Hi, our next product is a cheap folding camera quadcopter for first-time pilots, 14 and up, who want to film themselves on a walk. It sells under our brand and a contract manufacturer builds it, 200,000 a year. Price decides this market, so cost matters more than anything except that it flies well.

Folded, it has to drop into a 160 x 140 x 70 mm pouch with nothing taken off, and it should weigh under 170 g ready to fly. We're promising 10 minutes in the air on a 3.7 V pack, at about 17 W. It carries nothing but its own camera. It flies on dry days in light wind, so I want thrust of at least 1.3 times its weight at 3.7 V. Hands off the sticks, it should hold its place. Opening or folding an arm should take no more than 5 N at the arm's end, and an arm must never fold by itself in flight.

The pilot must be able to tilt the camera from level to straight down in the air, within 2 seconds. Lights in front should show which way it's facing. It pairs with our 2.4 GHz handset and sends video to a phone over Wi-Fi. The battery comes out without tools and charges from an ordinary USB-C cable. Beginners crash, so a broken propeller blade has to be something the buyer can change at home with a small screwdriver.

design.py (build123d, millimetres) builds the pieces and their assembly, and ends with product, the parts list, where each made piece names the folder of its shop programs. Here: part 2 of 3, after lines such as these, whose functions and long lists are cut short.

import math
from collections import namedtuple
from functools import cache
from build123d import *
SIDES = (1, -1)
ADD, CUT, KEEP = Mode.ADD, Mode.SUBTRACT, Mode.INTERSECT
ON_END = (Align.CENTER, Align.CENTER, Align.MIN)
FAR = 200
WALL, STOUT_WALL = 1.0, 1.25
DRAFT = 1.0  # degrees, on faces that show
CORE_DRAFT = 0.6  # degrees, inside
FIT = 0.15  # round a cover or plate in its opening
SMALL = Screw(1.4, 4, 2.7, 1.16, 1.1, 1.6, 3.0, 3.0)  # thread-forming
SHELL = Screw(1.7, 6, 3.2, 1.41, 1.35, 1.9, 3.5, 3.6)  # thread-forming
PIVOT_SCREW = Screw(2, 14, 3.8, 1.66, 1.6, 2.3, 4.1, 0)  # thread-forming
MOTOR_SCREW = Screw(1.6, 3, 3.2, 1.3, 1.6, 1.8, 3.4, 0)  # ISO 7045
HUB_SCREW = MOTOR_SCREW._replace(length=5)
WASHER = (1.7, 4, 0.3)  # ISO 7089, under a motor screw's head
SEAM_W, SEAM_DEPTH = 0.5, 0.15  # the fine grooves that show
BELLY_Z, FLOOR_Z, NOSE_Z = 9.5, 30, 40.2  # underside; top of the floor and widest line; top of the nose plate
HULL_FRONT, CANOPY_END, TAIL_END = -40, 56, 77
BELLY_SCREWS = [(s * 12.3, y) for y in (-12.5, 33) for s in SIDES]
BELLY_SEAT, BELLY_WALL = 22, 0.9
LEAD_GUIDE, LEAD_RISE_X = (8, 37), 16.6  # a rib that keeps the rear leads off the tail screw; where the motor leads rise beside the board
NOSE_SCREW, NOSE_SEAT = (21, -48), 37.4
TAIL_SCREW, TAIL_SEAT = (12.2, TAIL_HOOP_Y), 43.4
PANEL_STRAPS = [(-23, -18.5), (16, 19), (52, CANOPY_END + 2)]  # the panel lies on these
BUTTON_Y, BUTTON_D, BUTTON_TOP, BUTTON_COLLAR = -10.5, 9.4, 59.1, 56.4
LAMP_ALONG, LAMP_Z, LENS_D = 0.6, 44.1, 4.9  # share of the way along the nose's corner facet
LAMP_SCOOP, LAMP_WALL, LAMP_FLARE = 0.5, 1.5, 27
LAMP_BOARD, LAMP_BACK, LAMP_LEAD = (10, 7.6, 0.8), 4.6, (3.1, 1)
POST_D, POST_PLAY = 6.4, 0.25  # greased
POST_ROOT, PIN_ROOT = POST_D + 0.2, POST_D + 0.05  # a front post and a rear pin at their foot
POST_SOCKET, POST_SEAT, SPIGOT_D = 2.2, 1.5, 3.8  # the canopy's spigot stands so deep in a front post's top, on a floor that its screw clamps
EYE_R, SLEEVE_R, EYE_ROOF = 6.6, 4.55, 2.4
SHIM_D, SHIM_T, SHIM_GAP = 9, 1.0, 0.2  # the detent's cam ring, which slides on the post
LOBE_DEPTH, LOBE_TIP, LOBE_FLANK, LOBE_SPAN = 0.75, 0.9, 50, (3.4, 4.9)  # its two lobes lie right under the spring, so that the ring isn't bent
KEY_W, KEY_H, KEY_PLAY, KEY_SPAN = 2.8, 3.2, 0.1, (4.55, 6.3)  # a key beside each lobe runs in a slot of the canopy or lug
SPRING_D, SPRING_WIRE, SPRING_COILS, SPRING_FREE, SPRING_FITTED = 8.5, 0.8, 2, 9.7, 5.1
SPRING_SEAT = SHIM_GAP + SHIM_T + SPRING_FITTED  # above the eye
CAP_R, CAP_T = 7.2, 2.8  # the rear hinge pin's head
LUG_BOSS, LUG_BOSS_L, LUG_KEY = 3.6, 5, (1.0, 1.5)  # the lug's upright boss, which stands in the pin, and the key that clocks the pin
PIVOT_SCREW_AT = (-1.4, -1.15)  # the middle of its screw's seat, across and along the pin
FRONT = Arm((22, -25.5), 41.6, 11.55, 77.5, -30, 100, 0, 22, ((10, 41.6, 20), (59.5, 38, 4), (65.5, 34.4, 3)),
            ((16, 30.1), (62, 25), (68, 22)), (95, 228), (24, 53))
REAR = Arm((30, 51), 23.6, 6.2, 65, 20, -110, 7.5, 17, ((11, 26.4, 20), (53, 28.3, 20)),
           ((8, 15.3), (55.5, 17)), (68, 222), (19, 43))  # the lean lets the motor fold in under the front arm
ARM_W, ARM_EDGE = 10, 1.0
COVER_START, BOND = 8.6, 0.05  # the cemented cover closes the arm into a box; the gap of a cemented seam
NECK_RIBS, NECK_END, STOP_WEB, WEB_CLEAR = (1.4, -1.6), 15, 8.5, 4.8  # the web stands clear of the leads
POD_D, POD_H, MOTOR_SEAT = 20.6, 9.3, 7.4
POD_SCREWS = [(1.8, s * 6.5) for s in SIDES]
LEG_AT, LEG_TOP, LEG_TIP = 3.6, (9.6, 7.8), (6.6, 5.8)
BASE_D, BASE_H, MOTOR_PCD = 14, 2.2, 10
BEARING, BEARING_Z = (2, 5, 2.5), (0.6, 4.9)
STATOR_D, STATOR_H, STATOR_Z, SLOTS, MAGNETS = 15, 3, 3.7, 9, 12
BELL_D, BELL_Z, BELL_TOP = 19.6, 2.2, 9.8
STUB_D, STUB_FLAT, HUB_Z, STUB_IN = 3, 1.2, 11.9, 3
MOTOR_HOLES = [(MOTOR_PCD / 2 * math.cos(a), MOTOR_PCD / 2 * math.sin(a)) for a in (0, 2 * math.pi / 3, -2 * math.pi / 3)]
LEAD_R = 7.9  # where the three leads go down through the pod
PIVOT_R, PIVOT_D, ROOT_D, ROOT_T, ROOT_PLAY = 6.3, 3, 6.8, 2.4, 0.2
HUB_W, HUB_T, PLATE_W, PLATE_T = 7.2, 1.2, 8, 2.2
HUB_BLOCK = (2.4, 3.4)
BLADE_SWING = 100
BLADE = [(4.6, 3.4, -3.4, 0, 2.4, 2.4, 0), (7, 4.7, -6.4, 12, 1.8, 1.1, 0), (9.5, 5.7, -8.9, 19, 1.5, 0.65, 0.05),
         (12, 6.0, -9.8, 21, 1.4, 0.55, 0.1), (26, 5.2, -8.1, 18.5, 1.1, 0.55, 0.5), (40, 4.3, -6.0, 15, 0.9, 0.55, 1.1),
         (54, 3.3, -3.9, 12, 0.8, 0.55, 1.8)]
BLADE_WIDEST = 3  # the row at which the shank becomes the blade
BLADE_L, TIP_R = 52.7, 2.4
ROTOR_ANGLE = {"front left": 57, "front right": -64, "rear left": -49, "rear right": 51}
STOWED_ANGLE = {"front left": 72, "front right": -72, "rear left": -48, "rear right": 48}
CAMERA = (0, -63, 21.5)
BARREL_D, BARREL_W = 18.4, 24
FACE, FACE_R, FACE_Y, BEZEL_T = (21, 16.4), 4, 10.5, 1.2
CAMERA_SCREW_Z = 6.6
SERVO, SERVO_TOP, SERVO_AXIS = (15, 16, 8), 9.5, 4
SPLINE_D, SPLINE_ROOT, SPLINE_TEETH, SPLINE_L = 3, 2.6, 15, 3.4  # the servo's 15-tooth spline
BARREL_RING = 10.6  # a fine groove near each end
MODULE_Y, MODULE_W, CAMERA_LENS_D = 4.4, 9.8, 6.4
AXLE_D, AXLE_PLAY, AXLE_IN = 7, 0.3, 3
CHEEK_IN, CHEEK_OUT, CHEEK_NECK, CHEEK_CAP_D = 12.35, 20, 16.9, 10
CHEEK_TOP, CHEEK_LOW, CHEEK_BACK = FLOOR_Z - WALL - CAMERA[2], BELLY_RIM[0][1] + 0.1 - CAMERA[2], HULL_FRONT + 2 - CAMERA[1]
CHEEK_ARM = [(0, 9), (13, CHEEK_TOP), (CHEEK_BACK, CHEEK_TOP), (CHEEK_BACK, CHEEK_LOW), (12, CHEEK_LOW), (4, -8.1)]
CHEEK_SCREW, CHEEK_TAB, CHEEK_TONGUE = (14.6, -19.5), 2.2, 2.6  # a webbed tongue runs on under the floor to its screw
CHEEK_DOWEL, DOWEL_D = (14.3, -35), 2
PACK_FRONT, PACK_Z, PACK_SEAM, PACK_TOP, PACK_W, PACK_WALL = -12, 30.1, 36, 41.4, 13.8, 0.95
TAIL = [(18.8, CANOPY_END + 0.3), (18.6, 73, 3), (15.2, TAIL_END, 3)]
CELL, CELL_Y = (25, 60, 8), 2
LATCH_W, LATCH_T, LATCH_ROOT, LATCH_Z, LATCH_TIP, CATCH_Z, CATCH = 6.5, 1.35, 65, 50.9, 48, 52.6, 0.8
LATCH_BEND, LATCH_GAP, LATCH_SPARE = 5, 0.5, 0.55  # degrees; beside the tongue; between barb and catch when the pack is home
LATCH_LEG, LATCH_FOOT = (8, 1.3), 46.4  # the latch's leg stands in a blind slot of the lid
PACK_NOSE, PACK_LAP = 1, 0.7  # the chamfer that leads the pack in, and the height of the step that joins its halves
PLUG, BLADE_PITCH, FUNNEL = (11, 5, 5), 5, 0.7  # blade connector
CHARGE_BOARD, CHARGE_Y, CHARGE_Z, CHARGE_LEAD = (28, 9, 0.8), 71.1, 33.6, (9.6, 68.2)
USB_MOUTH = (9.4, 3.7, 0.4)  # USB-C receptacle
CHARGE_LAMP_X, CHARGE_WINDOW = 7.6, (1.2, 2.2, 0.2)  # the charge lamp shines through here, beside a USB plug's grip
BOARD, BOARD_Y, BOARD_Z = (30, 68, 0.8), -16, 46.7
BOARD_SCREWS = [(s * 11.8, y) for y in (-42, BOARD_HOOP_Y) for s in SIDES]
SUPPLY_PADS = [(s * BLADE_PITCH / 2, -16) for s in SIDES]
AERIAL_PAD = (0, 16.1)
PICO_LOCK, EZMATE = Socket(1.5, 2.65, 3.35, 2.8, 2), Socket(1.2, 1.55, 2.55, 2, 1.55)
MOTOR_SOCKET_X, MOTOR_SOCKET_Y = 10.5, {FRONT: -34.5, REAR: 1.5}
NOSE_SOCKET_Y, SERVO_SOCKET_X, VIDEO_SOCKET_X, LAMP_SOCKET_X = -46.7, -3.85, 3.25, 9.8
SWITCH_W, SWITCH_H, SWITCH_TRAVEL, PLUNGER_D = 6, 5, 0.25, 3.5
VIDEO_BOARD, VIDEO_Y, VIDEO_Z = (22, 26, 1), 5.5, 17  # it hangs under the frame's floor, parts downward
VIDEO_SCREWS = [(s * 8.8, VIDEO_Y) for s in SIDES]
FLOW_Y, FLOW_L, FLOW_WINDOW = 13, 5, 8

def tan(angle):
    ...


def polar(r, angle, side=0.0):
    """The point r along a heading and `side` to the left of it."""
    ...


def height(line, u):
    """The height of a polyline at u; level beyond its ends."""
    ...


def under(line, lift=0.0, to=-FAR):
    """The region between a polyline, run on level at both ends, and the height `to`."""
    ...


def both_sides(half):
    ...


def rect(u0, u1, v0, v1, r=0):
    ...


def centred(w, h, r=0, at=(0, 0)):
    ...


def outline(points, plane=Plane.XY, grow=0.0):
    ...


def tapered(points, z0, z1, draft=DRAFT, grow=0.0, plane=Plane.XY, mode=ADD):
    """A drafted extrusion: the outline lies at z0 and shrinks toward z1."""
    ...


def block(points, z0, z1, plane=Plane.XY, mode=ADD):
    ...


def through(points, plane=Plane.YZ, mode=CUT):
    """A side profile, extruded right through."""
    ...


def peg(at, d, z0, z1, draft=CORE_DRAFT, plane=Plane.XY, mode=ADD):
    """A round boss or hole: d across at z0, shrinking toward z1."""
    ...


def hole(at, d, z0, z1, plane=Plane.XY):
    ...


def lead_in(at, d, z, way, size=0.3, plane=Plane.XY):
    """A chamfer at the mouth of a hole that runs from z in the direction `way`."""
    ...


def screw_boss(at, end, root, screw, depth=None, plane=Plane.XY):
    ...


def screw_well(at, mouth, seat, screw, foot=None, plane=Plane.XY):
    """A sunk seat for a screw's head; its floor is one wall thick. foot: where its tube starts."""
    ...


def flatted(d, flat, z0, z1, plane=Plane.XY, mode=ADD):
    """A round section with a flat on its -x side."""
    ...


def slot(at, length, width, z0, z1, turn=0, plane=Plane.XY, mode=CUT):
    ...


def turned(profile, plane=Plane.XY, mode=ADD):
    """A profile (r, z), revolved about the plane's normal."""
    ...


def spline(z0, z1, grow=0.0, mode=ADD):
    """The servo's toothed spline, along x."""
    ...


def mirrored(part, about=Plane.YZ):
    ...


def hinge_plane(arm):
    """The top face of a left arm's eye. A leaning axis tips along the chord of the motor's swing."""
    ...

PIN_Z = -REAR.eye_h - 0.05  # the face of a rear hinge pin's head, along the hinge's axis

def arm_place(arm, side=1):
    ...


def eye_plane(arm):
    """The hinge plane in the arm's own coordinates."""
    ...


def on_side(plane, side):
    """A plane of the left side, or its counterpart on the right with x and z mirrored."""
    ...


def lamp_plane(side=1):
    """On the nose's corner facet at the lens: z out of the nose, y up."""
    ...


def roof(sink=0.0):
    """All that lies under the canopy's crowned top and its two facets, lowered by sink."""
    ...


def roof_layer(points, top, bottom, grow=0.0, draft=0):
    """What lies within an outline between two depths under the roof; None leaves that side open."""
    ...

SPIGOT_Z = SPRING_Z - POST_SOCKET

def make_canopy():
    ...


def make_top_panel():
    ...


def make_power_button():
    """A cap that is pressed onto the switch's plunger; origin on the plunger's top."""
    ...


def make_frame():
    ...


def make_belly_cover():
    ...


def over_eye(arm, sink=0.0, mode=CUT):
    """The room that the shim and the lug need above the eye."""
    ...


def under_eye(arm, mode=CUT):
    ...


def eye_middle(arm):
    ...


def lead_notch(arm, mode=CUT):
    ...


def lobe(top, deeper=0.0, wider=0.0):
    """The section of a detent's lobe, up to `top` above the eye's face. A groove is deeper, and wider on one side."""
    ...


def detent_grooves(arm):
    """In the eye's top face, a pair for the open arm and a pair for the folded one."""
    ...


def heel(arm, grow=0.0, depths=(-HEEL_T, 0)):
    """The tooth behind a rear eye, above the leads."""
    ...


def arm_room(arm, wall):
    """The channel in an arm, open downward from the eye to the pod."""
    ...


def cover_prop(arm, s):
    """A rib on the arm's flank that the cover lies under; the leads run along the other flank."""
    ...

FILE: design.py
@cache
def left_arm(arm):
    """Origin under the hinge, x toward the motor."""
    low, motor, hinge, seat = min(arm.pod_z, arm.bottom[0][1]), (arm.length, 0), eye_plane(arm), arm.pod_z + MOTOR_SEAT
    at, z = eye_middle(arm)
    with BuildPart() as beam:
        tapered(rect(0, arm.length - 5, -ARM_W / 2, ARM_W / 2), low - 1, 50, CORE_DRAFT)
        through(under(arm.top, 0, FAR), Plane.XZ)
        fillet([e for e in beam.edges() if e.bounding_box().min.Z > low + 5 and abs(e.center().Y) > 1], ARM_EDGE)
        through(under(arm.bottom), Plane.XZ)
    with BuildPart() as inside:
        low_edge = arm.bottom[0][1] - 0.2
        peg(at, 2 * SLEEVE_R - 0.2, z - arm.eye_h / 2 - 2, 50, -CORE_DRAFT)
        for s in arm.props:
            add(cover_prop(arm, s))
        for y in NECK_RIBS:  # these tie the sleeve to the beam
            tapered(rect(SLEEVE_R - 1.5, NECK_END, y - WALL / 2, y + WALL / 2), low_edge, 50, -CORE_DRAFT)
        through([(CAP_R - 0.2, low_edge), (COVER_START, low_edge + 2), (NECK_END + 1, low_edge + 2), (NECK_END + 1, low_edge - 3), (CAP_R - 0.2, low_edge - 3)], Plane.XZ)
        tapered(centred(WALL, ARM_W - WALL, at=(STOP_WEB, 0)), eye_plane(arm).origin.Z - arm.eye_h + WEB_CLEAR, 50, -CORE_DRAFT)  # backs the flank at the stop
        through(under(arm.top, -WALL / 2, FAR), Plane.XZ)
        for x, y in POD_SCREWS:
            screw_boss((arm.length + x, y), arm.pod_z + SMALL.head_h + 0.2 + WALL, seat - WALL / 2, SMALL, 4)
    with BuildPart() as part:
        add(beam.part)
        peg(at, 2 * EYE_R + 0.05, z - arm.eye_h / 2 - 1.5, z + arm.eye_h / 2 + 1.5)
        peg(motor, POD_D, arm.pod_z, arm.pod_z + POD_H, DRAFT)
        peg(motor, POD_D - 0.2, arm.pod_z + POD_H, 50, -DRAFT, mode=CUT)  # room for the bell
        peg(motor, POD_D - 2.4, seat, arm.pod_z + POD_H, -DRAFT, mode=CUT)  # the motor's seat
        add(arm_room(arm, WALL), mode=CUT)
        add(inside.part)
        over_eye(arm)
        under_eye(arm)
        lead_notch(arm)
        if arm.lean:
            add(heel(arm))
        bore = (PIN_ROOT if arm.lean else POST_ROOT) + POST_PLAY
        peg((0, 0), bore, -arm.eye_h - 0.1, 1, 0 if arm.lean else CORE_DRAFT, hinge, CUT)
        lead_in((0, 0), bore, -arm.eye_h, 1, plane=hinge)
        detent_grooves(arm)
        hole(motor, 5.6, seat - 2, seat + 1)
        for x, y in MOTOR_HOLES:
            hole((arm.length + x, y), MOTOR_SCREW.clear, seat - 2, seat + 1)
        slot((arm.length - LEAD_R + 0.6, 0), 7.4, 2.4, seat - 2, seat + 1, 90)  # the leads and their plug pass here
    return part.part


def make_front_left_arm():
    return left_arm(FRONT)


def make_front_right_arm():
    return mirrored(left_arm(FRONT), Plane.XZ)


def make_rear_left_arm():
    return left_arm(REAR)


def make_rear_right_arm():
    return mirrored(left_arm(REAR), Plane.XZ)


POD_CAP_D = POD_D - 2 * WALL - 2 * FIT - 0.05


@cache
def wire_cover(arm):
    """Closes an arm's channel from below"""
    with BuildPart() as cover:
        tapered(rect(COVER_START - WALL, arm.length - 5, -ARM_W / 2, ARM_W / 2), min(arm.pod_z, arm.bottom[0][1]) - 1, 50, CORE_DRAFT, -WALL - BOND)
        tapered(under(arm.bottom, 0, FAR), -FAR, FAR, 0, -WALL, Plane.XZ, CUT)
        hole((arm.length, 0), POD_CAP_D + 2 * FIT, 0, 50)
        through(under(arm.bottom), Plane.XZ)
    return cover.part


def make_front_wire_cover():
    return wire_cover(FRONT)


def make_rear_wire_cover():
    return wire_cover(REAR)


def pod_cap(wall):
    """Origin on the motor's axis, in the pod's underside."""
    with BuildPart() as cap:
        Cylinder(POD_CAP_D / 2, wall, align=ON_END)
        for at in POD_SCREWS:
            screw_well(at, 0, SMALL.head_h + 0.2, SMALL)
        peg((0, 0), POD_CAP_D, -1, 5, 0, mode=KEEP)
    return cap.part


@cache
def make_pod_cap():
    return pod_cap(WALL)


def leg_body(wall, top, mode=ADD):
    loft([outline(centred(*LEG_TOP, 2.4, (LEG_AT, 0)), Plane.XY.offset(top), -wall),
          outline(centred(*LEG_TIP, 2, (LEG_AT, 0)), Plane.XY.offset(wall - FRONT.pod_z), -wall)], ruled=True, mode=mode)


@cache
def make_front_leg():
    with BuildPart() as leg:
        leg_body(0, 0)
        fillet(leg.faces().sort_by(Axis.Z)[0].edges(), 1.2)
        add(pod_cap(STOUT_WALL))
        with BuildPart():  # two ribs, whose ends bear under the motor's seat
            for s in SIDES:
                tapered(rect(-7, 7.2, s * 3.1, s * 4.3), STOUT_WALL, MOTOR_SEAT - WALL - 0.1, CORE_DRAFT)
            through(rect(-4.6, 4.8, 4.4, 10), Plane.XZ)
        leg_body(WALL, STOUT_WALL + 0.01, CUT)
    return leg.part


@cache
def make_detent_shim():
    """The detent's cam ring: a spring presses its two lobes into the eye, and two keys keep it from turning"""
    ring, (inner, outer), half = SHIM_GAP + SHIM_T, KEY_SPAN, KEY_W / 2
    with BuildPart() as shim:
        peg((0, 0), SHIM_D, SHIM_GAP, ring, 0)
        block(centred(2 * outer, KEY_W), SHIM_GAP, ring)
        for s in SIDES:
            block(both_sides([(half, ring), (half, KEY_H - 0.4), (half - 0.4, KEY_H)]), s * inner, s * outer, Plane.YZ)
            block(lobe(SHIM_GAP), s * LOBE_SPAN[0], s * LOBE_SPAN[1], Plane.YZ)
        hole((0, 0), POST_D + POST_PLAY, -1, 2)
    return shim.part


@cache
def make_detent_spring():
    with BuildPart() as spring:
        turned(rect(SPRING_D / 2 - SPRING_WIRE, SPRING_D / 2, 0, SPRING_FITTED))
    return spring.part


PIN_FLOOR = 2.2  # of the hollow in a hinge pin, above its head


@cache
def make_hinge_pin():
    """Origin in the face of its head, which carries the rear arm's eye. The lug's upright boss fits its oblong hollow."""
    top, r = SPRING_SEAT - PIN_Z, PIN_ROOT / 2
    end = r - top * tan(CORE_DRAFT)
    upright = Plane((PIVOT_SCREW_AT[0], 0, PIVOT_SCREW_AT[1]), (1, 0, -tan(REAR.lean)), (tan(REAR.lean), 0, 1))
    with BuildPart() as pin:
        turned([(0, top), (end - 0.3, top), (end, top - 0.3), (r, 0), (CAP_R, 0), (CAP_R - 0.05, -1.3), (CAP_R - 2.6, -CAP_T), (0, -CAP_T)])
        tapered(centred(LUG_BOSS + 0.9, LUG_BOSS + 0.25, LUG_BOSS / 2, (0.1, 0)), top, PIN_FLOOR, CORE_DRAFT, mode=CUT)
        block(rect(-POST_D, 0, -LUG_KEY[0] / 2 - 0.08, LUG_KEY[0] / 2 + 0.08), top - LUG_KEY[1] - 0.6, top, mode=CUT)
        slot((PIVOT_SCREW_AT[0] + 0.25, 0), PIVOT_SCREW.clear + 0.3, PIVOT_SCREW.clear - 0.1, -CAP_T, PIN_FLOOR)
        peg((0, 0), PIVOT_SCREW.recess, 0, -2.2, -REAR.lean - 1, upright, CUT)
    return pin.part


# ---------------------------------------------------------------- Propellers
HUB_GAP = ROOT_T + ROOT_PLAY


@cache
def make_hub():
    top = HUB_T + HUB_GAP
    with BuildPart() as hub:
        slot((0, 0), 2 * PIVOT_R + HUB_W, HUB_W, 0, HUB_T, mode=ADD)
        chamfer(hub.faces().sort_by(Axis.Z)[0].edges(), 0.4)
        block(centred(2 * HUB_BLOCK[0], 2 * HUB_BLOCK[1], 0.5), HUB_T, top)
        for s in SIDES:
            peg((s * PIVOT_R, 0), PIVOT_D, HUB_T, top + 0.3, 0)  # its end locates the top plate
            hole((s * PIVOT_R, 0), SMALL.pilot, 0, top + 0.3)
            lead_in((s * PIVOT_R, 0), SMALL.pilot, top + 0.3, -1, 0.2)
        flatted(STUB_D, STUB_FLAT, 0, STUB_IN, mode=CUT)
        lead_in((0, 0), STUB_D, 0, 1)
        hole((0, 0), HUB_SCREW.clear, 0, top)
    return hub.part


@cache
def make_hub_plate():
    with BuildPart() as plate:
        slot((0, 0), 2 * PIVOT_R + PLATE_W, PLATE_W, 0, PLATE_T, mode=ADD)
        fillet(plate.faces().sort_by(Axis.Z)[-1].edges(), 0.7)
        for s in SIDES:
            hole((s * PIVOT_R, 0), PIVOT_D + 0.1, 0, 0.3)
            hole((s * PIVOT_R, 0), SMALL.recess, 1.05, PLATE_T)
            hole((s * PIVOT_R, 0), SMALL.clear, 0, PLATE_T)
        hole((0, 0), HUB_SCREW.recess, 1.2, PLATE_T)
        hole((0, 0), HUB_SCREW.clear, 0, PLATE_T)
    return plate.part


def mean_line(row, share):
    """A point (y, z) of a blade's cambered mean line: share 0 at the leading edge, 1 at the trailing edge."""
    _, lead, trail, pitch, _, _, rise = row
    y = lead + (trail - lead) * share
    return y, rise + y * tan(pitch) + (lead - trail) * pitch / 500 * 4 * share * (1 - share)


def blade_section(row):
    """Its leading and trailing edges are rounded; only the root's section is square, to meet the pivot's block."""
    _, lead, trail, _, thick, land, _ = row
    square = land == thick
    inset = 0 if square else land / 2 / (lead - trail)
    shares, swell = (inset, 0.15, 0.4, 0.7, 1 - inset), (0, 0.75, 1, 0.68, 0)
    edge = lambda a, b, share: Line(a, b) if square else ThreePointArc(a, mean_line(row, share), b)
    face = lambda way: [(y, z + way * (land + (thick - land) * k) / 2) for (y, z), k in zip((mean_line(row, s) for s in shares), swell)]
    with BuildSketch(Plane.YZ.offset(row[0])) as section:
        with BuildLine():
            Spline(*face(1))
            edge(face(1)[-1], face(-1)[-1], 1)
            Spline(*face(-1)[::-1])
            edge(face(-1)[0], face(1)[0], 0)
        make_face()
    return section.sketch


@cache
def make_ccw_blade():
    """Origin in the middle of the pivot; it turns anticlockwise, seen from above."""
    start, (_, lead, trail, *_) = BLADE[0][0], BLADE[-1]
    with BuildPart() as blade:
        loft([blade_section(row) for row in BLADE[:BLADE_WIDEST + 1]])
        loft([blade_section(row) for row in BLADE[BLADE_WIDEST:]])
        with BuildSketch(Plane.XY.offset(-5)):  # the rounded tip
            with Locations((BLADE_L, (lead + trail) / 2)):
                Rectangle(2 * TIP_R - 0.4, 20)
            add(outline([(30, -8.6), (BLADE_L, trail - 0.35, TIP_R), (BLADE_L, lead + 0.2, TIP_R), (30, 6)]), mode=CUT)
        extrude(amount=12, mode=CUT)
        peg((0, 0), ROOT_D, -ROOT_T / 2, ROOT_T / 2, 0)
        block(rect(0, start, -ROOT_D / 2, ROOT_D / 2), -ROOT_T / 2, ROOT_T / 2)
        hole((0, 0), PIVOT_D + 0.2, -ROOT_T, ROOT_T)
        lead_in((0, 0), PIVOT_D + 0.2, -ROOT_T / 2, 1)
    return blade.part


def make_cw_blade():
    return mirrored(make_ccw_blade(), Plane.XZ)


# ---------------------------------------------------------------- Camera
AHEAD = Plane.XZ  # its normal points to the nose


def barrel(wall, way):
    """Half of the camera's barrel, ahead of the axis or behind it."""
    with BuildPart() as half:
        tapered(centred(BARREL_W - 2 * wall * STOUT_WALL / WALL, 30), 0, way * 12, plane=AHEAD)
        peg((0, 0), BARREL_D - 2 * wall, -15, 15, 0, Plane.YZ, KEEP)
        if not wall:
            for x in (BARREL_RING, -BARREL_RING):
                turned([(BARREL_D / 2 - SEAM_DEPTH, x), (BARREL_D / 2 + SEAM_DEPTH, x - SEAM_W), (BARREL_D / 2 + SEAM_DEPTH, x + SEAM_W)], Plane.YZ, CUT)
    return half.part


def snout(wall, mode=ADD):
    loft([outline(centred(BARREL_W - 0.8, FACE[1] + 0.8, FACE_R), AHEAD.offset(1), -wall),
          outline(centred(*FACE, FACE_R), AHEAD.offset(FACE_Y - wall), -wall)], ruled=True, mode=mode)


def servo_box(wall, mode=ADD):
    """Round the servo, behind the barrel; wall is measured outward from its pocket."""
    tapered(rect(SERVO_TOP - SERVO[0], SERVO_TOP, -SERVO[2] / 2, SERVO[2] / 2), SERVO_AXIS - SERVO[1] - FIT - wall, 0, -CORE_DRAFT, FIT + wall, AHEAD, mode)


@cache
def make_camera_front():
    with BuildPart() as shell:
        add(barrel(0, 1))
        snout(0)
        tapered(centred(*FACE, FACE_R), FACE_Y, FACE_Y + 0.7, 0, -BEZEL_T - 0.05, AHEAD)
        add(barrel(WALL, 1), mode=CUT)
        snout(WALL, CUT)
        for s in SIDES:
            screw_boss((0, s * CAMERA_SCREW_Z), 0, FACE_Y - 0.8, SMALL._replace(boss=2.9), 3.6, AHEAD)
            tapered(centred(WALL, 6, at=(s * (MODULE_W / 2 - 0.3), 0)), MODULE_Y + 0.8, FACE_Y - 0.5, -CORE_DRAFT, plane=AHEAD)  # the module's board lies on these
        hole((0, 0), AXLE_D + AXLE_PLAY, -15, 15, Plane.YZ)
        r, y = CAMERA_LENS_D / 2 + 0.1, FACE_Y + 0.7  # stepped rings round the lens
        turned([(0, 8), (r, 8), (r, y - 0.4), (r + 0.5, y - 0.4), (r + 0.6, y - 0.75), (r + 1.3, y - 0.75), (r + 1.8, y), (0, y)], AHEAD, CUT)
    return shell.part


@cache
def make_camera_back():
    with BuildPart() as shell:
        add(barrel(0, -1))
        servo_box(STOUT_WALL)
        add(barrel(WALL, -1), mode=CUT)
        for s in SIDES:
            peg((0, s * CAMERA_SCREW_Z), SMALL.recess + 1.8, 0, -8, -CORE_DRAFT, AHEAD)
        with BuildPart(mode=KEEP):
            add(barrel(0, -1))
            servo_box(STOUT_WALL)
        servo_box(0, CUT)
        for s in SIDES:
            peg((0, s * CAMERA_SCREW_Z), SMALL.recess - 0.1, -WALL, -SERVO[1], -CORE_DRAFT, AHEAD, CUT)
            hole((0, s * CAMERA_SCREW_Z), SMALL.clear, 0, -2, AHEAD)
        hole((0, 0), AXLE_D + AXLE_PLAY, -15, 15, Plane.YZ)
    return shell.part


@cache
def make_bezel():
    with BuildPart() as bezel:
        block(centred(*FACE, FACE_R), 0, BEZEL_T)
        chamfer(bezel.faces().sort_by(Axis.Z)[-1].edges(), 0.25)
        tapered(centred(*FACE, FACE_R), 0, BEZEL_T, 0, -BEZEL_T, mode=CUT)
    return bezel.part


def cheek_body(wall):
    """The left cheek's drum and its arm to the hull; with a wall, the room inside, open at the back."""
    arm = [(y + (3 if wall and y > 20 else 0), z) for y, z in CHEEK_ARM]
    with BuildPart() as body:
        peg((0, 0), BARREL_D - 2 * wall, CHEEK_IN, CHEEK_OUT - wall, DRAFT, Plane.YZ)
        if not wall:
            fillet(body.faces().sort_by(Axis.X)[-1].edges(), 1.2)
        tapered(arm, CHEEK_IN, CHEEK_OUT - wall - 0.9, CORE_DRAFT, -wall, Plane.YZ)
        through([(CHEEK_OUT - wall, 5.6 - wall / 4), (CHEEK_NECK - wall, 13 - wall / 4), (CHEEK_NECK - wall, 40), (30, 40), (30, 5.6)], Plane.XY)
    return body.part


def cheek_holes():
    """For the screw and for the frame's dowel."""
    return [((x, y - CAMERA[1]), d) for (x, y), d in ((CHEEK_SCREW, SHELL.clear - 0.1), (CHEEK_DOWEL, DOWEL_D + 0.08))]


def cheek(driven):
    """Origin on the tilt axis. The driven cheek keys the servo's spline, the other lets the cables through."""
    y = CHEEK_SCREW[1] - CAMERA[1]
    top, end = CHEEK_TOP, SERVO_TOP + 0.3 if driven else BARREL_W / 2 - AXLE_IN
    with BuildPart() as tongue:  # it runs into the arm's top wall over a ramp
        tapered(rect(CHEEK_BACK - 6, y + CHEEK_TONGUE, CHEEK_LOW, top), CHEEK_IN, CHEEK_NECK, CORE_DRAFT, plane=Plane.YZ)
        room = [(CHEEK_BACK - 7, top - 0.5), (CHEEK_BACK - 1, top - CHEEK_TAB + 0.03), (FAR, top - CHEEK_TAB + 0.03), (FAR, -20), (CHEEK_BACK - 7, -20)]
        tapered(room, CHEEK_IN, CHEEK_OUT, CORE_DRAFT, plane=Plane.YZ, mode=CUT)
    with BuildPart() as part:
        add(cheek_body(0))
        add(cheek_body(STOUT_WALL), mode=CUT)
        add(tongue.part)
        web = [(CHEEK_BACK - 0.1, top - 1), (CHEEK_BACK - 0.1, CHEEK_LOW + STOUT_WALL + 0.2), (y - 2.4, top - CHEEK_TAB - 0.4), (y - 2.4, top - 1)]
        tapered(web, CHEEK_NECK - STOUT_WALL, CHEEK_NECK, CORE_DRAFT, plane=Plane.YZ)
        for at, d in cheek_holes():
            hole(at, d, top - CHEEK_TAB - 0.2, top + 1)
        peg((0, 0), AXLE_D, end, CHEEK_OUT - WALL / 2, -CORE_DRAFT, Plane.YZ)
        turned([(AXLE_D / 2 - 0.3, end), (AXLE_D, end), (AXLE_D, end + 0.6), (AXLE_D / 2 + 0.3, end + 0.6)], Plane.YZ, CUT)
        if driven:
            spline(end, SERVO_TOP + SPLINE_L + 0.2, 0.02, CUT)
            lead_in((0, 0), SPLINE_ROOT, end, 1, 0.5, Plane.YZ)
            peg((0, 0), 2.1, end, CHEEK_OUT - STOUT_WALL, plane=Plane.YZ, mode=CUT)
        else:
            peg((0, 0), AXLE_D - 2, end, CHEEK_OUT - STOUT_WALL, plane=Plane.YZ, mode=CUT)
            tapered(rect(0, AXLE_D, -2, 2), end, CHEEK_OUT - STOUT_WALL, CORE_DRAFT, plane=Plane.YZ, mode=CUT)
        r = CHEEK_CAP_D / 2
        turned([(r - 0.3, CHEEK_OUT), (r, CHEEK_OUT - 0.3), (r + 0.3, CHEEK_OUT)], Plane.YZ, CUT)
    return part.part


@cache
def make_left_cheek():
    return cheek(True)


@cache
def make_right_cheek():
    return mirrored(cheek(False))


# ---------------------------------------------------------------- Battery pack
PACK = rect(-PACK_W, PACK_W, PACK_FRONT, CANOPY_END + 3, 1.5)


def tail_body(wall):
    with BuildPart() as tail:
        tapered(both_sides(TAIL), PACK_SEAM, 60, DRAFT, -wall)
        add(roof(wall), mode=KEEP)
    return tail.part

def pack_ports(mode=CUT):
    """The openings on the seam: the plug in front, USB-C and the charge lamp's window behind."""
    block(centred(PLUG[0] + 0.1, PLUG[2] + 0.1, at=(0, PACK_SEAM)), -PACK_FRONT - 1.2, -PACK_FRONT + 1, AHEAD, mode)
    for size, x in ((USB_MOUTH, 0), (CHARGE_WINDOW, CHARGE_LAMP_X)):
        block(centred(*size, (x, PACK_SEAM)), -TAIL_END - 1, -TAIL_END + 1.3, AHEAD, mode)


def pack_body(wall, to):
    """The pack ahead of its tail, from the seam to the height `to`, with a chamfer on its nose."""
    way = math.copysign(1, to - PACK_SEAM)
    with BuildPart() as body:
        tapered(PACK, PACK_SEAM, to - way * wall, DRAFT, -wall)
        size = PACK_NOSE + 1.5 * wall
        through([(PACK_FRONT - 1, to + way), (PACK_FRONT + size + 1.1, to + way), (PACK_FRONT - 1, to - way * (size + 1.1))])
    return body.part


def pack_step(inset, top, mode):
    """The step on the seam, within the outside by inset."""
    for plan in (PACK, both_sides(TAIL)):
        tapered(plan, PACK_SEAM, top, DRAFT, -inset, mode=mode)


TROUGH_Z = round(LATCH_Z - (LATCH_ROOT - TAIL[0][1] - 0.3) * tan(LATCH_BEND) - 0.03, 2)  # its floor stops the tongue under a thumb


def latch_trough(wall, front, mode):
    """The hollow in the tail that the latch lies in, and the blind slot for its leg; or these with a wall round them."""
    back = LATCH_ROOT + LATCH_LEG[1] + BOND
    rear = lambda y: min(y + wall, TAIL_END - 0.7)
    half = LATCH_W + LATCH_GAP + wall
    tapered(rect(-half, half, front, rear(back + 0.1)), TROUGH_Z - wall, 60, -CORE_DRAFT, mode=mode)
    half = LATCH_LEG[0] / 2 + BOND + wall
    tapered(rect(-half, half, LATCH_ROOT - BOND - wall, rear(back)), LATCH_FOOT - wall, TROUGH_Z, -CORE_DRAFT, mode=mode)


@cache
def make_battery_lid():
    """A closed shell: the latch lies outside it."""
    with BuildPart() as trough:
        latch_trough(PACK_WALL, TAIL[0][1] + 0.8, ADD)
        add(roof(WALL / 2), mode=KEEP)
    with BuildPart() as lid:
        add(pack_body(0, PACK_TOP))
        add(tail_body(0))
        add(pack_body(PACK_WALL, PACK_TOP), mode=CUT)
        add(tail_body(PACK_WALL), mode=CUT)
        add(trough.part)
        latch_trough(0, TAIL[0][1] - 1, CUT)
        pack_step((PACK_WALL - BOND) / 2, PACK_SEAM + PACK_LAP + 0.1, CUT)
        pack_ports()
    return lid.part


@cache
def make_battery_latch():
    """A sprung tongue with a barb and a grip for the finger."""
    y0, catch, (leg_w, leg_t) = TAIL[0][1] + 0.3, PANEL_STRAPS[-1][0] - LATCH_SPARE, LATCH_LEG
    with BuildPart() as uprights:
        tapered(rect(-LATCH_W + 0.05, LATCH_W - 0.05, y0, y0 + 1.3), LATCH_Z, 60)
        tapered(rect(-leg_w / 2, leg_w / 2, LATCH_ROOT, LATCH_ROOT + leg_t), LATCH_FOOT, 60, -CORE_DRAFT)
        add(roof(LATCH_T / 2), mode=KEEP)
    with BuildPart() as latch:
        add(roof_layer(rect(-LATCH_W, LATCH_W, y0 + 0.06, LATCH_ROOT + leg_t + 0.08), 0, LATCH_T))
        add(uprights.part)
        for s in SIDES:
            add(roof_layer(rect(s * 0.5, s * (LATCH_W - 0.4), y0 + 0.9, y0 + 3.1), -0.5, WALL / 2))
        tongue = [(LATCH_TIP, LATCH_Z), (y0 + 1, LATCH_Z), (y0 + 1, LATCH_Z + 1.2), (catch, LATCH_Z + 1.2), (catch, CATCH_Z + CATCH),
                  (catch - 0.6, CATCH_Z + CATCH), (LATCH_TIP, LATCH_Z + 0.8)]
        block(tongue, -LATCH_W, LATCH_W, Plane.YZ)
    return latch.part


@cache
def make_battery_tray():
    floor, behind = PACK_Z + PACK_WALL, PACK_FRONT + PLUG[1] + BOND
    with BuildPart() as backstops:  # they take the push on the plug
        for s in SIDES:
            tapered(rect(s * 4.2, s * 5.15, behind, behind + 7), PACK_SEAM + 2, floor, -CORE_DRAFT)
        through([(behind + 1, PACK_SEAM + 2), (behind + 8, PACK_SEAM + 2), (behind + 8, floor + 0.5)])
    with BuildPart() as tray:
        add(pack_body(0, PACK_Z))
        tapered(both_sides(TAIL), PACK_SEAM, PACK_Z)
        pack_step((PACK_WALL + BOND) / 2, PACK_SEAM + PACK_LAP, ADD)
        add(pack_body(PACK_WALL, PACK_Z), mode=CUT)
        tapered(both_sides(TAIL), PACK_SEAM, floor, DRAFT, -PACK_WALL, mode=CUT)
        for plan in (PACK, both_sides(TAIL)):
            tapered(plan, PACK_SEAM, PACK_SEAM + 2, 0, -PACK_WALL, mode=CUT)
        add(backstops.part)
        for s in SIDES:
            block(centred(WALL, CHARGE_BOARD[1] - 3, at=(s * (CHARGE_BOARD[0] / 2 - 1), CHARGE_Y)), floor, CHARGE_Z)  # the charge board lies on these
            block(rect(s * 4.2, s * 5.15, behind - 3, behind), floor, PACK_SEAM - PLUG[2] / 2)  # and the plug on these
        edge = CHARGE_Y - CHARGE_BOARD[1] / 2 - 0.1  # stops the charge board under a USB plug
        tapered(centred(WALL, 3, at=(0, edge - 1.5)), CHARGE_Z + 1.5, floor, -CORE_DRAFT)
        pack_ports()
    return tray.part


# ---------------------------------------------------------------- Circuit boards, bare
@cache
def make_main_board():
    """Origin under the middle of the board."""
    with BuildPart() as board:
        block(centred(*BOARD[:2], 2), 0, BOARD[2])
        with Locations(*[(x, y - BOARD_Y) for x, y in BOARD_SCREWS]):
            Hole(SMALL.clear / 2)
    return board.part


@cache
def make_lamp_board():
    with BuildPart() as board:
        Box(*LAMP_BOARD, align=ON_END)
    return board.part


@cache
def make_charge_board():
    with BuildPart() as board:
        block(centred(*CHARGE_BOARD[:2], 1), 0, CHARGE_BOARD[2])
    return board.part


# ---------------------------------------------------------------- Bought parts
@cache
def pan_screw(screw):
    r, top, pointed = screw.d / 2, screw.head_h, screw.pilot < screw.d
    tip, point = (0.15, 0.8 * screw.d) if pointed else (r - 0.2, 0.2)
    with BuildPart() as part:
        turned([(0, -screw.length), (tip, -screw.length), (r, point - screw.length), (r, 0), (screw.head / 2, 0),
                (screw.head / 2, 0.55 * top), (screw.head / 3, top), (0, top)])
        for arm in (centred(screw.d, 0.35), centred(0.35, screw.d)):
            block(arm, 0.35 * top, top, mode=CUT)
    return part.part


def make_small_screw():
    return pan_screw(SMALL)


def make_shell_screw():
    return pan_screw(SHELL)


def make_pivot_screw():
    return pan_screw(PIVOT_SCREW)


def make_motor_screw():
    return pan_screw(MOTOR_SCREW)


def make_hub_screw():
    return pan_screw(HUB_SCREW)


@cache
def make_motor_washer():
    with BuildPart() as washer:
        turned(rect(WASHER[0] / 2, WASHER[1] / 2, 0, WASHER[2]))
    return washer.part


TUBE_D, TUBE_TOP = BEARING[1] + 1.2, BEARING_Z[1] + BEARING[2]


@cache
def make_motor_base():
    with BuildPart() as base:
        seat, bore = BEARING[1] / 2, BEARING[1] / 2 - 0.5
        turned([(seat, 0), (BASE_D / 2, 0), (BASE_D / 2, BASE_H), (TUBE_D / 2, BASE_H), (TUBE_D / 2, TUBE_TOP), (seat, TUBE_TOP),
                (seat, BEARING_Z[1]), (bore, BEARING_Z[1]), (bore, BEARING_Z[0] + BEARING[2]), (seat, BEARING_Z[0] + BEARING[2])])
        for at in MOTOR_HOLES:
            hole(at, MOTOR_SCREW.d, 0, BASE_H)
    return base.part


@cache
def make_motor_stator():
    with BuildPart() as stator:
        with BuildSketch(Plane.XY.offset(STATOR_Z)):
            Circle(STATOR_D / 2)
            Circle(STATOR_D / 2 - 0.6, mode=CUT)
            with PolarLocations(STATOR_D / 2, SLOTS, 180 / SLOTS):
                Rectangle(2, 1.1, mode=CUT)
            with PolarLocations(5.2, SLOTS):
                Rectangle(3.8, 1.3)
            Circle(TUBE_D / 2 + 0.8)
            Circle(TUBE_D / 2, mode=CUT)
        extrude(amount=STATOR_H)
    return stator.part


@cache
def make_motor_winding():
    """Nine coils and the ring of their links."""
    with BuildPart() as coil:
        tooth = Plane.YZ.shift_origin((0, 0, STATOR_Z + STATOR_H / 2))
        tapered(centred(3.9, STATOR_H + 2.2, 1.4), STATOR_D / 2 - 0.8, TUBE_D / 2 + 1, 13, plane=tooth)
        block(centred(1.3, STATOR_H), 0, STATOR_D, tooth, CUT)
    with BuildPart() as winding:
        with PolarLocations(0, SLOTS):
            add(coil.part)
        turned(rect(TUBE_D / 2 + 1.3, STATOR_D / 2 + 0.8, BASE_H + 0.15, STATOR_Z - 0.7))
    return winding.part


@cache
def make_motor_bearing():
    bore, outside, width = BEARING[0] / 2, BEARING[1] / 2, BEARING[2]
    shield = lambda z, way: [(bore + 0.35, z), (bore + 0.35, z + way * 0.15), (outside - 0.35, z + way * 0.15), (outside - 0.35, z)]
    with BuildPart() as bearing:
        turned([(bore + 0.01, 0), *shield(0, 1), (outside, 0), (outside, width), *shield(width, -1)[::-1], (bore + 0.01, width)])
    return bearing.part


BELL_BORE, BELL_MOUTH = BELL_D - 1.4, BELL_D - 2.8


@cache
def make_motor_bell():
    with BuildPart() as bell:
        turned([(BELL_BORE / 2, BELL_Z), (BELL_D / 2, BELL_Z), (BELL_D / 2, BELL_TOP, 0.9), (BELL_MOUTH / 2, BELL_TOP),
                (BELL_MOUTH / 2, BELL_TOP - 0.7), (BELL_BORE / 2, BELL_TOP - 0.7)])
    return bell.part


@cache
def make_motor_magnets():
    """Twelve arcs on a thin spacer ring."""
    with BuildPart() as magnets:
        turned(rect(STATOR_D / 2 + 0.25, BELL_BORE / 2, STATOR_Z - 0.3, STATOR_Z + STATOR_H + 0.5))
        with PolarLocations(STATOR_D / 2, MAGNETS):
            with Locations((0, 0, STATOR_Z - 0.3)):
                Box(4, 0.8, STATOR_H + 0.4, align=ON_END, mode=CUT)
    return magnets.part


@cache
def make_motor_spider():
    """The bell's open top with the shaft and the propeller's stub."""
    top, shaft, rim = BELL_TOP - 0.3, BEARING[0] / 2, BELL_MOUTH / 2
    with BuildPart() as spider:
        turned([(0, -0.9), (shaft, -0.9), (shaft, -0.2), (0.75, -0.2), (0.75, 0.25), (shaft, 0.25), (shaft, TUBE_TOP + 0.05), (1.35, TUBE_TOP + 0.05),
                (1.35, top - 1.2), (BELL_BORE / 2, top - 1.2), (BELL_BORE / 2, BELL_TOP - 0.7), (rim, BELL_TOP - 0.7), (rim, top), (3.4, top), (3, top + 0.7),
                (2.2, top + 0.7), (2.2, HUB_Z), (0, HUB_Z)])
        with BuildSketch(Plane.XY.offset(top - 2)):
            Circle(rim - 1.1)
            Circle(3.9, mode=CUT)
            with PolarLocations(5.5, 6):
                Rectangle(5, 1.3, mode=CUT)
        extrude(amount=3, mode=CUT)
        flatted(STUB_D, STUB_FLAT, HUB_Z, HUB_Z + STUB_IN - 0.1)
        hole((0, 0), HUB_SCREW.d, HUB_Z - 1, HUB_Z + STUB_IN)
    return spider.part


@cache
def make_motor_clip():
    """Brass washer and clip on the shaft's groove."""
    with BuildPart() as clip:
        turned([(0.75, -0.18), (1.9, -0.18), (1.9, 0.25), (1.35, 0.25), (1.35, BEARING_Z[0] - 0.03), (1.01, BEARING_Z[0] - 0.03), (1.01, 0.25), (0.75, 0.25)])
    return clip.part


@cache
def make_servo_case():
    """Origin on the camera's tilt axis."""
    with BuildPart() as case:
        block(rect(-SERVO_AXIS, SERVO[1] - SERVO_AXIS, -SERVO[2] / 2, SERVO[2] / 2, 0.6), SERVO_TOP - SERVO[0], SERVO_TOP, Plane.YZ)
        hole((0, 0), SPLINE_D + 0.06, SERVO_TOP - 3, SERVO_TOP, Plane.YZ)
    return case.part


@cache
def make_servo_output():
    with BuildPart() as output:
        peg((0, 0), SPLINE_D, SERVO_TOP - 2.95, SERVO_TOP + 0.1, 0, Plane.YZ)
        spline(SERVO_TOP + 0.1, SERVO_TOP + SPLINE_L)
    return output.part


def camera_module(barrel_d, length):
    """Origin on the back of the sensor's board; it looks along z."""
    with BuildPart() as module:
        block(centred(MODULE_W, MODULE_W), 0, 0.8)
        block(centred(7.4, 7.4, 0.6), 0.8, 3.2)
        r = barrel_d / 2
        turned([(0, 3.2), (r, 3.2), (r, length), (r - 0.5, length), (r - 0.7, length - 0.3), (r - 1.2, length - 0.3), (r - 1.4, length - 0.6),
                (0.9, length - 0.6), (0.5, length - 0.3), (0, length - 0.25)])
    return module.part


def make_camera_module():
    return camera_module(CAMERA_LENS_D, FACE_Y + 0.4 - MODULE_Y)


def make_flow_camera():
    return camera_module(5, FLOW_L)


@cache
def make_video_board():
    w, length, t = VIDEO_BOARD
    with BuildPart() as module:
        block(centred(w, length, 1), 0, t)
        block(centred(13, 9, 0.5, (0, -3)), 0, -1.8)  # the radio's shield
        for s in SIDES:
            block(centred(6, 4, at=(s * VIDEO_SOCKET_X, 2 - length / 2)), 0, -2.6)  # two 4-pin sockets, with their plugs
        for x, y in VIDEO_SCREWS:
            hole((x, y - VIDEO_Y), SMALL.clear, 0, t)
    return module.part


@cache
def make_cell():
    with BuildPart() as cell:
        Box(*CELL, align=ON_END)
        fillet(cell.edges().filter_by(Axis.Y), 2)
    return cell.part


@cache
def make_battery_plug():
    """Origin in the middle of its mouth."""
    with BuildPart() as plug:
        block(centred(PLUG[0], PLUG[2]), 0, -PLUG[1], AHEAD)
        block(centred(PLUG[0] + 2, PLUG[2]), -PACK_WALL - 0.05, -PACK_WALL - 1, AHEAD)
        for x, _ in SUPPLY_PADS:
            block(centred(0.6, 3, at=(x, 0)), 0, -4.2, AHEAD, CUT)
            tapered(centred(0.6, 3, at=(x, 0)), 0, -1.2, 30, FUNNEL, AHEAD, CUT)
    return plug.part


@cache
def make_battery_socket():
    """A right-angle header that hangs under the main board. Origin in the middle of the plug's mouth."""
    with BuildPart() as socket:
        block(rect(-PLUG[0] / 2, PLUG[0] / 2, -PLUG[2] / 2, BOARD_Z - PACK_SEAM), 0.05, PLUG[1], AHEAD)
        for x, _ in SUPPLY_PADS:
            block(centred(0.55, 2.8, at=(x, 0)), 0.05, -3.4, AHEAD)
            tapered(centred(0.55, 2.8, at=(x, 0)), -3.4, -4, 16, plane=AHEAD)
    return socket.part


def header(kind, pins):
    """A keyed socket with its plug in it, standing on z = 0; the leads leave toward -y."""
    half = (pins - 1) * kind.pitch / 2 + kind.margin
    with BuildPart() as socket:
        block(rect(-half, half, 0.6 - kind.mouth, kind.back), 0, kind.height)
        block(rect(0.8 - half, half - 0.8, -kind.mouth, 0), 0.2, kind.height - 0.1)
        block(rect(half - 1.6, half - 1.0, -kind.mouth, 0), kind.height - 0.4, kind.height, mode=CUT)
    return socket.part


def make_motor_socket():
    return header(PICO_LOCK, 3)


def make_servo_socket():
    return header(EZMATE, 3)


def make_video_socket():
    return header(EZMATE, 4)


def make_lamp_socket():
    return header(EZMATE, 2)


@cache
def make_switch_body():
    side = SWITCH_W / 2
    with BuildPart() as body:
        Box(SWITCH_W, SWITCH_W, 3.5, align=ON_END)
        hole((0, 0), 3.6, 2.7 - SWITCH_TRAVEL, 3.5)
        for s in SIDES:
            for y in (-2.25, 2.25):
                block(rect(s * side, s * (side + 1.5), y - 0.35, y + 0.35), 0, 0.3)
    return body.part


@cache
def make_switch_plunger():
    with BuildPart() as plunger:
        peg((0, 0), PLUNGER_D, 2.7, SWITCH_H, 0)
        chamfer(plunger.faces().sort_by(Axis.Z)[-1].edges(), 0.15)
    return plunger.part


# ---------------------------------------------------------------- Where the copies stand
CORNERS = {"front left": (FRONT, 1), "front right": (FRONT, -1), "rear left": (REAR, 1), "rear right": (REAR, -1)}
CLOCKWISE = ("front left", "rear right")
UPWARD = Location((0, 0, 0), (180, 0, 0))  # a screw that goes in from below
BOARD_TOP = BOARD_Z + BOARD[2]


def pod_place(corner, z=0.0):
    arm, side = CORNERS[corner]
    return arm_place(arm, side) * Location((arm.length, 0, arm.pod_z + z))


def motor_place(corner):
    return pod_place(corner, MOTOR_SEAT)


def rotor_place(corner, z=0.0):
    return Location(motor_place(corner).position + Vector(0, 0, z), (0, 0, ROTOR_ANGLE[corner]))


def blade_place(corner, k):
    return rotor_place(corner, HUB_Z + HUB_T + HUB_GAP / 2) * Location((0, 0, 0), (0, 0, 180 * k)) * Location((PIVOT_R, 0, 0))


def hinge_place(corner, z=0.0):
    arm, side = CORNERS[corner]
    return on_side(hinge_plane(arm), side).offset(z).location


def motor_socket_place(corner):
    arm, side = CORNERS[corner]
    return Location((side * MOTOR_SOCKET_X, MOTOR_SOCKET_Y[arm], BOARD_TOP), (0, 0, side * 90))


def lamp_board_plane(side):
    lamp = lamp_plane(side)
    return Plane(lamp.from_local_coords((0, NOSE_Z + LAMP_BOARD[1] / 2 - LAMP_Z, -LAMP_BACK - LAMP_BOARD[2])), lamp.x_dir, lamp.z_dir)


def lens_place(side):
    lamp = lamp_plane(side)
    return Plane(lamp.origin - lamp.z_dir * (LAMP_WALL + 0.05), lamp.x_dir, lamp.z_dir + Vector(0, 0, tan(CORE_DRAFT))).location


SMALL_SCREWS = [
    *[(f"{c} pod", pod_place(c, SMALL.head_h + 0.2) * Location(at) * UPWARD) for c in CORNERS for at in POD_SCREWS],
    *[(f"{c} blades", rotor_place(c, HUB_Z + HUB_T + HUB_GAP + 1.05) * Location((s * PIVOT_R, 0, 0))) for c in CORNERS for s in SIDES],
    *[("board", Location((x, y, BOARD_TOP))) for x, y in BOARD_SCREWS],
    *[("belly", Location((x, y, BELLY_SEAT)) * UPWARD) for x, y in BELLY_SCREWS],
    *[("video", Location((x, y, VIDEO_Z)) * UPWARD) for x, y in VIDEO_SCREWS],
    *[("camera", Location(CAMERA) * Location((0, WALL, s * CAMERA_SCREW_Z), (-90, 0, 0))) for s in SIDES]]
SHELL_SCREWS = [
    *[("canopy", Location((s * x, y, z)) * UPWARD) for (x, y), z in ((FRONT.pivot, SPIGOT_Z - POST_SEAT), (NOSE_SCREW, NOSE_SEAT + 1), (TAIL_SCREW, TAIL_SEAT)) for s in SIDES],
    *[("cheeks", Location((s * CHEEK_SCREW[0], CHEEK_SCREW[1], CAMERA[2] + CHEEK_TOP - CHEEK_TAB)) * UPWARD) for s in SIDES]]


# ---------------------------------------------------------------- Cables
def cable(d, colour, corners):
    """A lead through corners (body, point), each rounded to a little over three diameters."""
    bodies, points = [c[0] for c in corners], [Vector(c[1]) for c in corners]
    ways = [(b - a).normalized() for a, b in zip(points, points[1:])]
    run = [(bodies[0], points[0], ways[0])]
    for body, at, a, b in zip(bodies[1:], points[1:], ways, ways[1:]):
        back = 3.3 * d * tan(a.get_angle(b) / 2)
        if back < 0.3:
            run.append((body, at, (a + b).normalized()))
            continue
        if (at - a * back - run[-1][1]).dot(a) > 0.3:
            run.append((body, at - a * back, a))
        run.append((body, at + b * back, b))
    run.append((bodies[-1], points[-1], ways[-1]))
    return {"d": d, "finish": f"{colour} rubber", "through": [[body, [round(v, 2) for v in at], [round(v, 3) for v in way]] for body, at, way in run]}


def motor_lead(corner, k):
    """Phase k: down through the pod, along the arm, round the post in the eye, and up past the main board's edge to its plug."""
    (arm, side), link = CORNERS[corner], f"{corner} arm"
    world = lambda *p: (arm_place(arm) * Location(p)).position
    middle, ring, lane = eye_middle(arm)[0], (SLEEVE_R + EYE_R - WALL) / 2, 2.75
    layer = eye_plane(arm).offset(-arm.eye_h + (1.2 if arm.lean else 1.6) + 0.85 * k)
    level = lambda x, y: layer.origin.Z - (x * layer.z_dir.X + y * layer.z_dir.Y) / layer.z_dir.Z
    eye = lambda x, y: world(middle[0] + x, middle[1] + y, level(x, y))
    channel = lambda s: world(s, lane, height(arm.bottom, s) + 4 + 0.85 * k)
    leave = (78 if arm.lean else 140) - arm.heading
    steps = math.ceil((leave - 46) / 30)
    step = (leave - 46) / steps
    across, y = 0.9 * (k - 1), MOTOR_SOCKET_Y[arm] + PICO_LOCK.pitch * (k - 1)
    path = [(link, world(arm.length - LEAD_R, across, arm.pod_z + MOTOR_SEAT + BASE_H + 0.3)), (link, world(arm.length - LEAD_R, across, arm.pod_z + 2.6)),
            (link, channel(arm.length - 19)), (link, channel(arm.props[0] - 3)), (link, eye(9.5, lane - middle[1])), (link, eye(4.4, lane - middle[1]))]
    path += [(link, eye(*polar(ring / math.cos(math.radians(step / 2)), 46 + step * (i + 0.5)))) for i in range(steps)]
    if arm.lean:
        out = eye(*polar(ring, leave, 16.2))
        path += [("frame", eye(*polar(ring, leave, 8))), ("frame", (out.X, out.Y, 20 + 0.9 * k)), ("frame", (7, 61, 20.5 + 0.9 * k))]  # this bow pays out the 10 mm that folding winds on
        path += [("frame", (u, v, 24 + 0.9 * k)) for u, v in ((LEAD_GUIDE[0] - 1.1, 50), (LEAD_GUIDE[0] - 1.1, 27), (LEAD_RISE_X, 16), (LEAD_RISE_X, y))]
    else:
        path += [("frame", eye(*polar(ring, leave, 9.6))), ("frame", (11.6, y, 35.5 + k)), ("frame", (LEAD_RISE_X, y, 42))]
    z = BOARD_TOP + PICO_LOCK.height / 2
    path += [("frame", (LEAD_RISE_X, y, z)), ("frame", (MOTOR_SOCKET_X + PICO_LOCK.mouth, y, z))]
    return cable(0.8, ("black", "red", "white")[k], [(body, (side * Vector(p).X, Vector(p).Y, Vector(p).Z)) for body, p in path])


NOSE_PLUG = (NOSE_SOCKET_Y - EZMATE.mouth, BOARD_TOP + EZMATE.height / 2)  # y and z of the leads at the front sockets


def lamp_lead(side, k):
    board, x, (y, z) = lamp_board_plane(side), side * (LAMP_SOCKET_X + (k - 0.5) * EZMATE.pitch), NOSE_PLUG
    at = lambda back: board.from_local_coords((side * (2 * k - 1) * LAMP_LEAD[0], LAMP_LEAD[1], -back))
    return cable(0.5, ("red", "black")[::side][k], [("frame", p) for p in (at(0), at(4), (x, y - 5, z), (x, y, z))])


def all_cables():
    cy, cz, lane, bay, video = CAMERA[1], CAMERA[2], -14.2, -35.4, (VIDEO_Y - VIDEO_BOARD[1] / 2, VIDEO_Z - 1.3)
    on = lambda body, *points: [(body, p) for p in points]
    row = lambda middle, pitch, count: [middle + pitch * (k - (count - 1) / 2) for k in range(count)]
    poles, (front, top), stack = list(zip(SIDES, ("red", "black"))), NOSE_PLUG, row(cz, -0.55, 7)
    round_edge = lambda x: on("frame", (x, bay, 42), (x, front - 2.6, 42), (x, front - 2.6, top), (x, front, top))  # forward under the board, and back onto it
    return [
        *[motor_lead(c, k) for c in CORNERS for k in range(3)],
        *[lamp_lead(s, k) for s in SIDES for k in range(2)],
        *[cable(1.4, colour, on("battery", (x, CELL_Y, PACK_SEAM), (x, PACK_FRONT + PLUG[1], PACK_SEAM))) for (x, _), (_, colour) in zip(SUPPLY_PADS, poles)],
        *[cable(0.8, colour, on("battery", (s * CHARGE_LEAD[0], CELL_Y + CELL[1], 38), (s * CHARGE_LEAD[0], CHARGE_LEAD[1], 38),
                                (s * CHARGE_LEAD[0], CHARGE_LEAD[1], CHARGE_Z + CHARGE_BOARD[2]))) for s, colour in poles],
        *[cable(0.5, colour, on("camera", (SERVO_TOP - SERVO[0], cy, z)) + on("frame", (lane, cy, z), (lane, bay, z), (x, bay, z)) + round_edge(x))
          for colour, x, z in zip(("brown", "red", "orange"), row(SERVO_SOCKET_X, EZMATE.pitch, 3), stack)],
        *[cable(0.5, colour, on("camera", (-MODULE_W / 2, cy - MODULE_Y - 0.4, z), (-7, cy - MODULE_Y - 0.4, z), (-7, cy, z))
                + on("frame", (lane, cy, z), (lane, bay, z), (x, bay + 6, z - 2), (x, video[0] - 6, video[1]), (x, *video)))
          for colour, x, z in zip(("red", "white", "green", "black"), row(-VIDEO_SOCKET_X, -1, 4), stack[3:])],
        *[cable(0.6, colour, on("frame", (start, *video), (start, video[0] - 8, video[1]), (x, bay, video[1])) + round_edge(x))
          for colour, start, x in zip(("yellow", "white", "black", "red"), row(VIDEO_SOCKET_X, 1, 4), row(VIDEO_SOCKET_X, EZMATE.pitch, 4))],
        cable(0.7, "white", on("frame", (*AERIAL_PAD, BOARD_TOP), (*AERIAL_PAD, BOARD_TOP + 2.6), (AERIAL_PAD[0] + 8, AERIAL_PAD[1] + 28.5, BOARD_TOP + 2.6)))]


# ---------------------------------------------------------------- Bodies, joints and order
DARK, LIGHT, BLACK = "#4a4a4c plastic", "#d9dadc plastic", "#1c1c1e plastic"
MOTOR = "brushless outrunner motor 1503, 3800 KV, 3.7 V, 4 A, on two ball bearings"
TILT_SERVO = "hobby servo 2 g, 3.7 V, 0.02 N m, plastic gears"
SWITCH = "tactile switch 6 x 6 x 5, surface mount, 3.4 N"
STATOR_PARTS, ROTOR_PARTS = ("Motor base", "Motor stator", "Motor winding"), ("Motor bell", "Motor magnets", "Motor spider", "Motor clip")
UP, DOWN, FORE, AFT = [0, 0, 1], [0, 0, -1], [0, -1, 0], [0, 1, 0]


def moulded(name, finish=DARK, material="ABS", **more):
    return {name: {"folder": name.lower().replace(" ", "_"), "material": material, "finish": finish, **more}}


def bought(name, what, material, finish, grams, **more):
    return {name: {"bought": what, "material": material, "finish": finish, "grams": grams, **more}}


def tapped(x, y, z0, z1):
    return {"male": False, "d": 1.6, "pitch": 0.35, "from": [x, y, z0], "to": [x, y, z1]}


def small(tag):
    return [f"Small screw-{k + 1}" for k, (use, _) in enumerate(SMALL_SCREWS) if use == tag]


def shell(tag):
    return [f"Shell screw-{k + 1}" for k, (use, _) in enumerate(SHELL_SCREWS) if use == tag]


def put(copies, way=None, travel=12):
    step = {"put": [copies] if isinstance(copies, str) else copies}
    return step if way is None else {**step, "from": list(way), "travel": travel}


def corner_copies(corner):
    """The names of the copies at one corner."""
    n, (arm, side) = list(CORNERS).index(corner) + 1, CORNERS[corner]
    pair, end = 1 if side > 0 else 2, "Front" if arm is FRONT else "Rear"
    hand, first = "CW blade" if corner in CLOCKWISE else "CCW blade", 1 if arm is FRONT else 3
    return {"arm": f"{corner.capitalize()} arm-1", "cover": f"{end} wire cover-{pair}", "cap": f"{'Front leg' if arm is FRONT else 'Pod cap'}-{pair}",
            "stator": [f"{p}-{n}" for p in STATOR_PARTS] + [f"Motor bearing-{2 * n - k}" for k in (1, 0)], "rotor": [f"{p}-{n}" for p in ROTOR_PARTS],
            "motor screws": [f"Motor screw-{3 * n - k}" for k in (2, 1, 0)], "hub": f"Hub-{n}", "plate": f"Hub plate-{n}", "hub screw": f"Hub screw-{n}",
            "blades": [f"{hand}-{first + k}" for k in (0, 1)], "shim": f"Detent shim-{n}", "spring": f"Detent spring-{n}",
            "washers": [f"Motor washer-{3 * n - k}" for k in (2, 1, 0)], "pin": f"Hinge pin-{pair}", "pivot screw": f"Pivot screw-{pair}"}


def stowed(*corners):
    """Joint values with both blades laid along the arm."""
    return {name: value for c in corners for name, value in ((f"{c} rotor", STOWED_ANGLE[c] - ROTOR_ANGLE[c]), (f"{c} blade 1", 90), (f"{c} blade 2", -90))}


def corner_joints(corner):
    (arm, side), own = CORNERS[corner], corner_copies(corner)
    hinge, rear = on_side(hinge_plane(arm), side), corner.replace("front", "rear")
    first = {**stowed(corner, rear), f"{rear} fold": -REAR.fold} if arm is FRONT else stowed(corner)
    return [
        {"name": f"{corner} fold", "type": "hinge", "on": "frame", "moves": f"{corner} arm", "at": hinge.origin, "axis": hinge.z_dir * math.copysign(1, side * arm.fold),
         "range": [0, abs(arm.fold)], "after": first, "holds_by": [own["shim"], own["arm"]]},
        {"name": f"{corner} detent", "type": "slide", "on": "frame", "moves": f"{corner} detent", "at": hinge.origin, "axis": hinge.z_dir, "range": [0, LOBE_DEPTH]},
        {"name": f"{corner} rotor", "type": "hinge", "on": f"{corner} arm", "moves": f"{corner} rotor", "at": motor_place(corner).position, "axis": UP},
        *[{"name": f"{corner} blade {k + 1}", "type": "hinge", "on": f"{corner} rotor", "moves": f"{corner} blade {k + 1}", "at": blade_place(corner, k).position,
           "axis": UP, "range": [-BLADE_SWING, BLADE_SWING], "holds_by": "load"} for k in (0, 1)]]


def corner_bodies(corner):
    own = corner_copies(corner)
    return {f"{corner} arm": [own["arm"], own["cover"], own["cap"], *own["stator"], *own["motor screws"], *own["washers"], *small(f"{corner} pod")],
            f"{corner} detent": [own["shim"]],
            f"{corner} rotor": [*own["rotor"], own["hub"], own["plate"], own["hub screw"], *small(f"{corner} blades")],
            **{f"{corner} blade {k + 1}": [blade] for k, blade in enumerate(own["blades"])}}


def arm_steps(corner):
    """A rear hinge is stacked on its pin in the open, and then goes straight up onto the lug's boss."""
    (arm, side), own = CORNERS[corner], corner_copies(corner)
    axis = on_side(hinge_plane(arm), side).z_dir
    steps = [put(own["arm"]), put(own["stator"] + own["rotor"], UP), put(own["washers"], DOWN), put(own["motor screws"], DOWN), put(own["cover"], DOWN),
             put(own["cap"], DOWN), put(small(f"{corner} pod"), DOWN)]
    detent = [put(own["shim"], axis), put(own["spring"], axis)]
    if arm is FRONT:
        return [{"group": f"{corner} arm", "steps": steps}, put(f"@{corner} arm", UP, 30), *detent]
    return [{"group": f"{corner} arm", "steps": [*steps, put(own["pin"], -axis, 16), *detent]}, put(f"@{corner} arm", DOWN, 25), put(own["pivot screw"], DOWN, 18)]


def propeller_steps(corner):
    own = corner_copies(corner)
    return [{"group": f"{corner} propeller", "steps": [put(own["hub"]), put(own["blades"], UP), put(own["plate"], UP), put(small(f"{corner} blades"), UP)]},
            put(f"@{corner} propeller", UP), put(own["hub screw"], UP)]


if __name__ == "__main__":
    home, camera, fronts, rears = Location(), Location(CAMERA), list(CORNERS)[:2], list(CORNERS)[2:]
    switch, pack_mouth = Location((0, BUTTON_Y, BOARD_TOP)), Location((0, PACK_FRONT, PACK_SEAM))
    assembly = Compound(children=[
        home * make_frame(),  # Frame-1
        home * make_canopy(),  # Canopy-1
        home * make_top_panel(),  # Top panel-1
        home * make_belly_cover(),  # Belly cover-1
        switch * Location((0, 0, SWITCH_H)) * make_power_button(),  # Power button-1
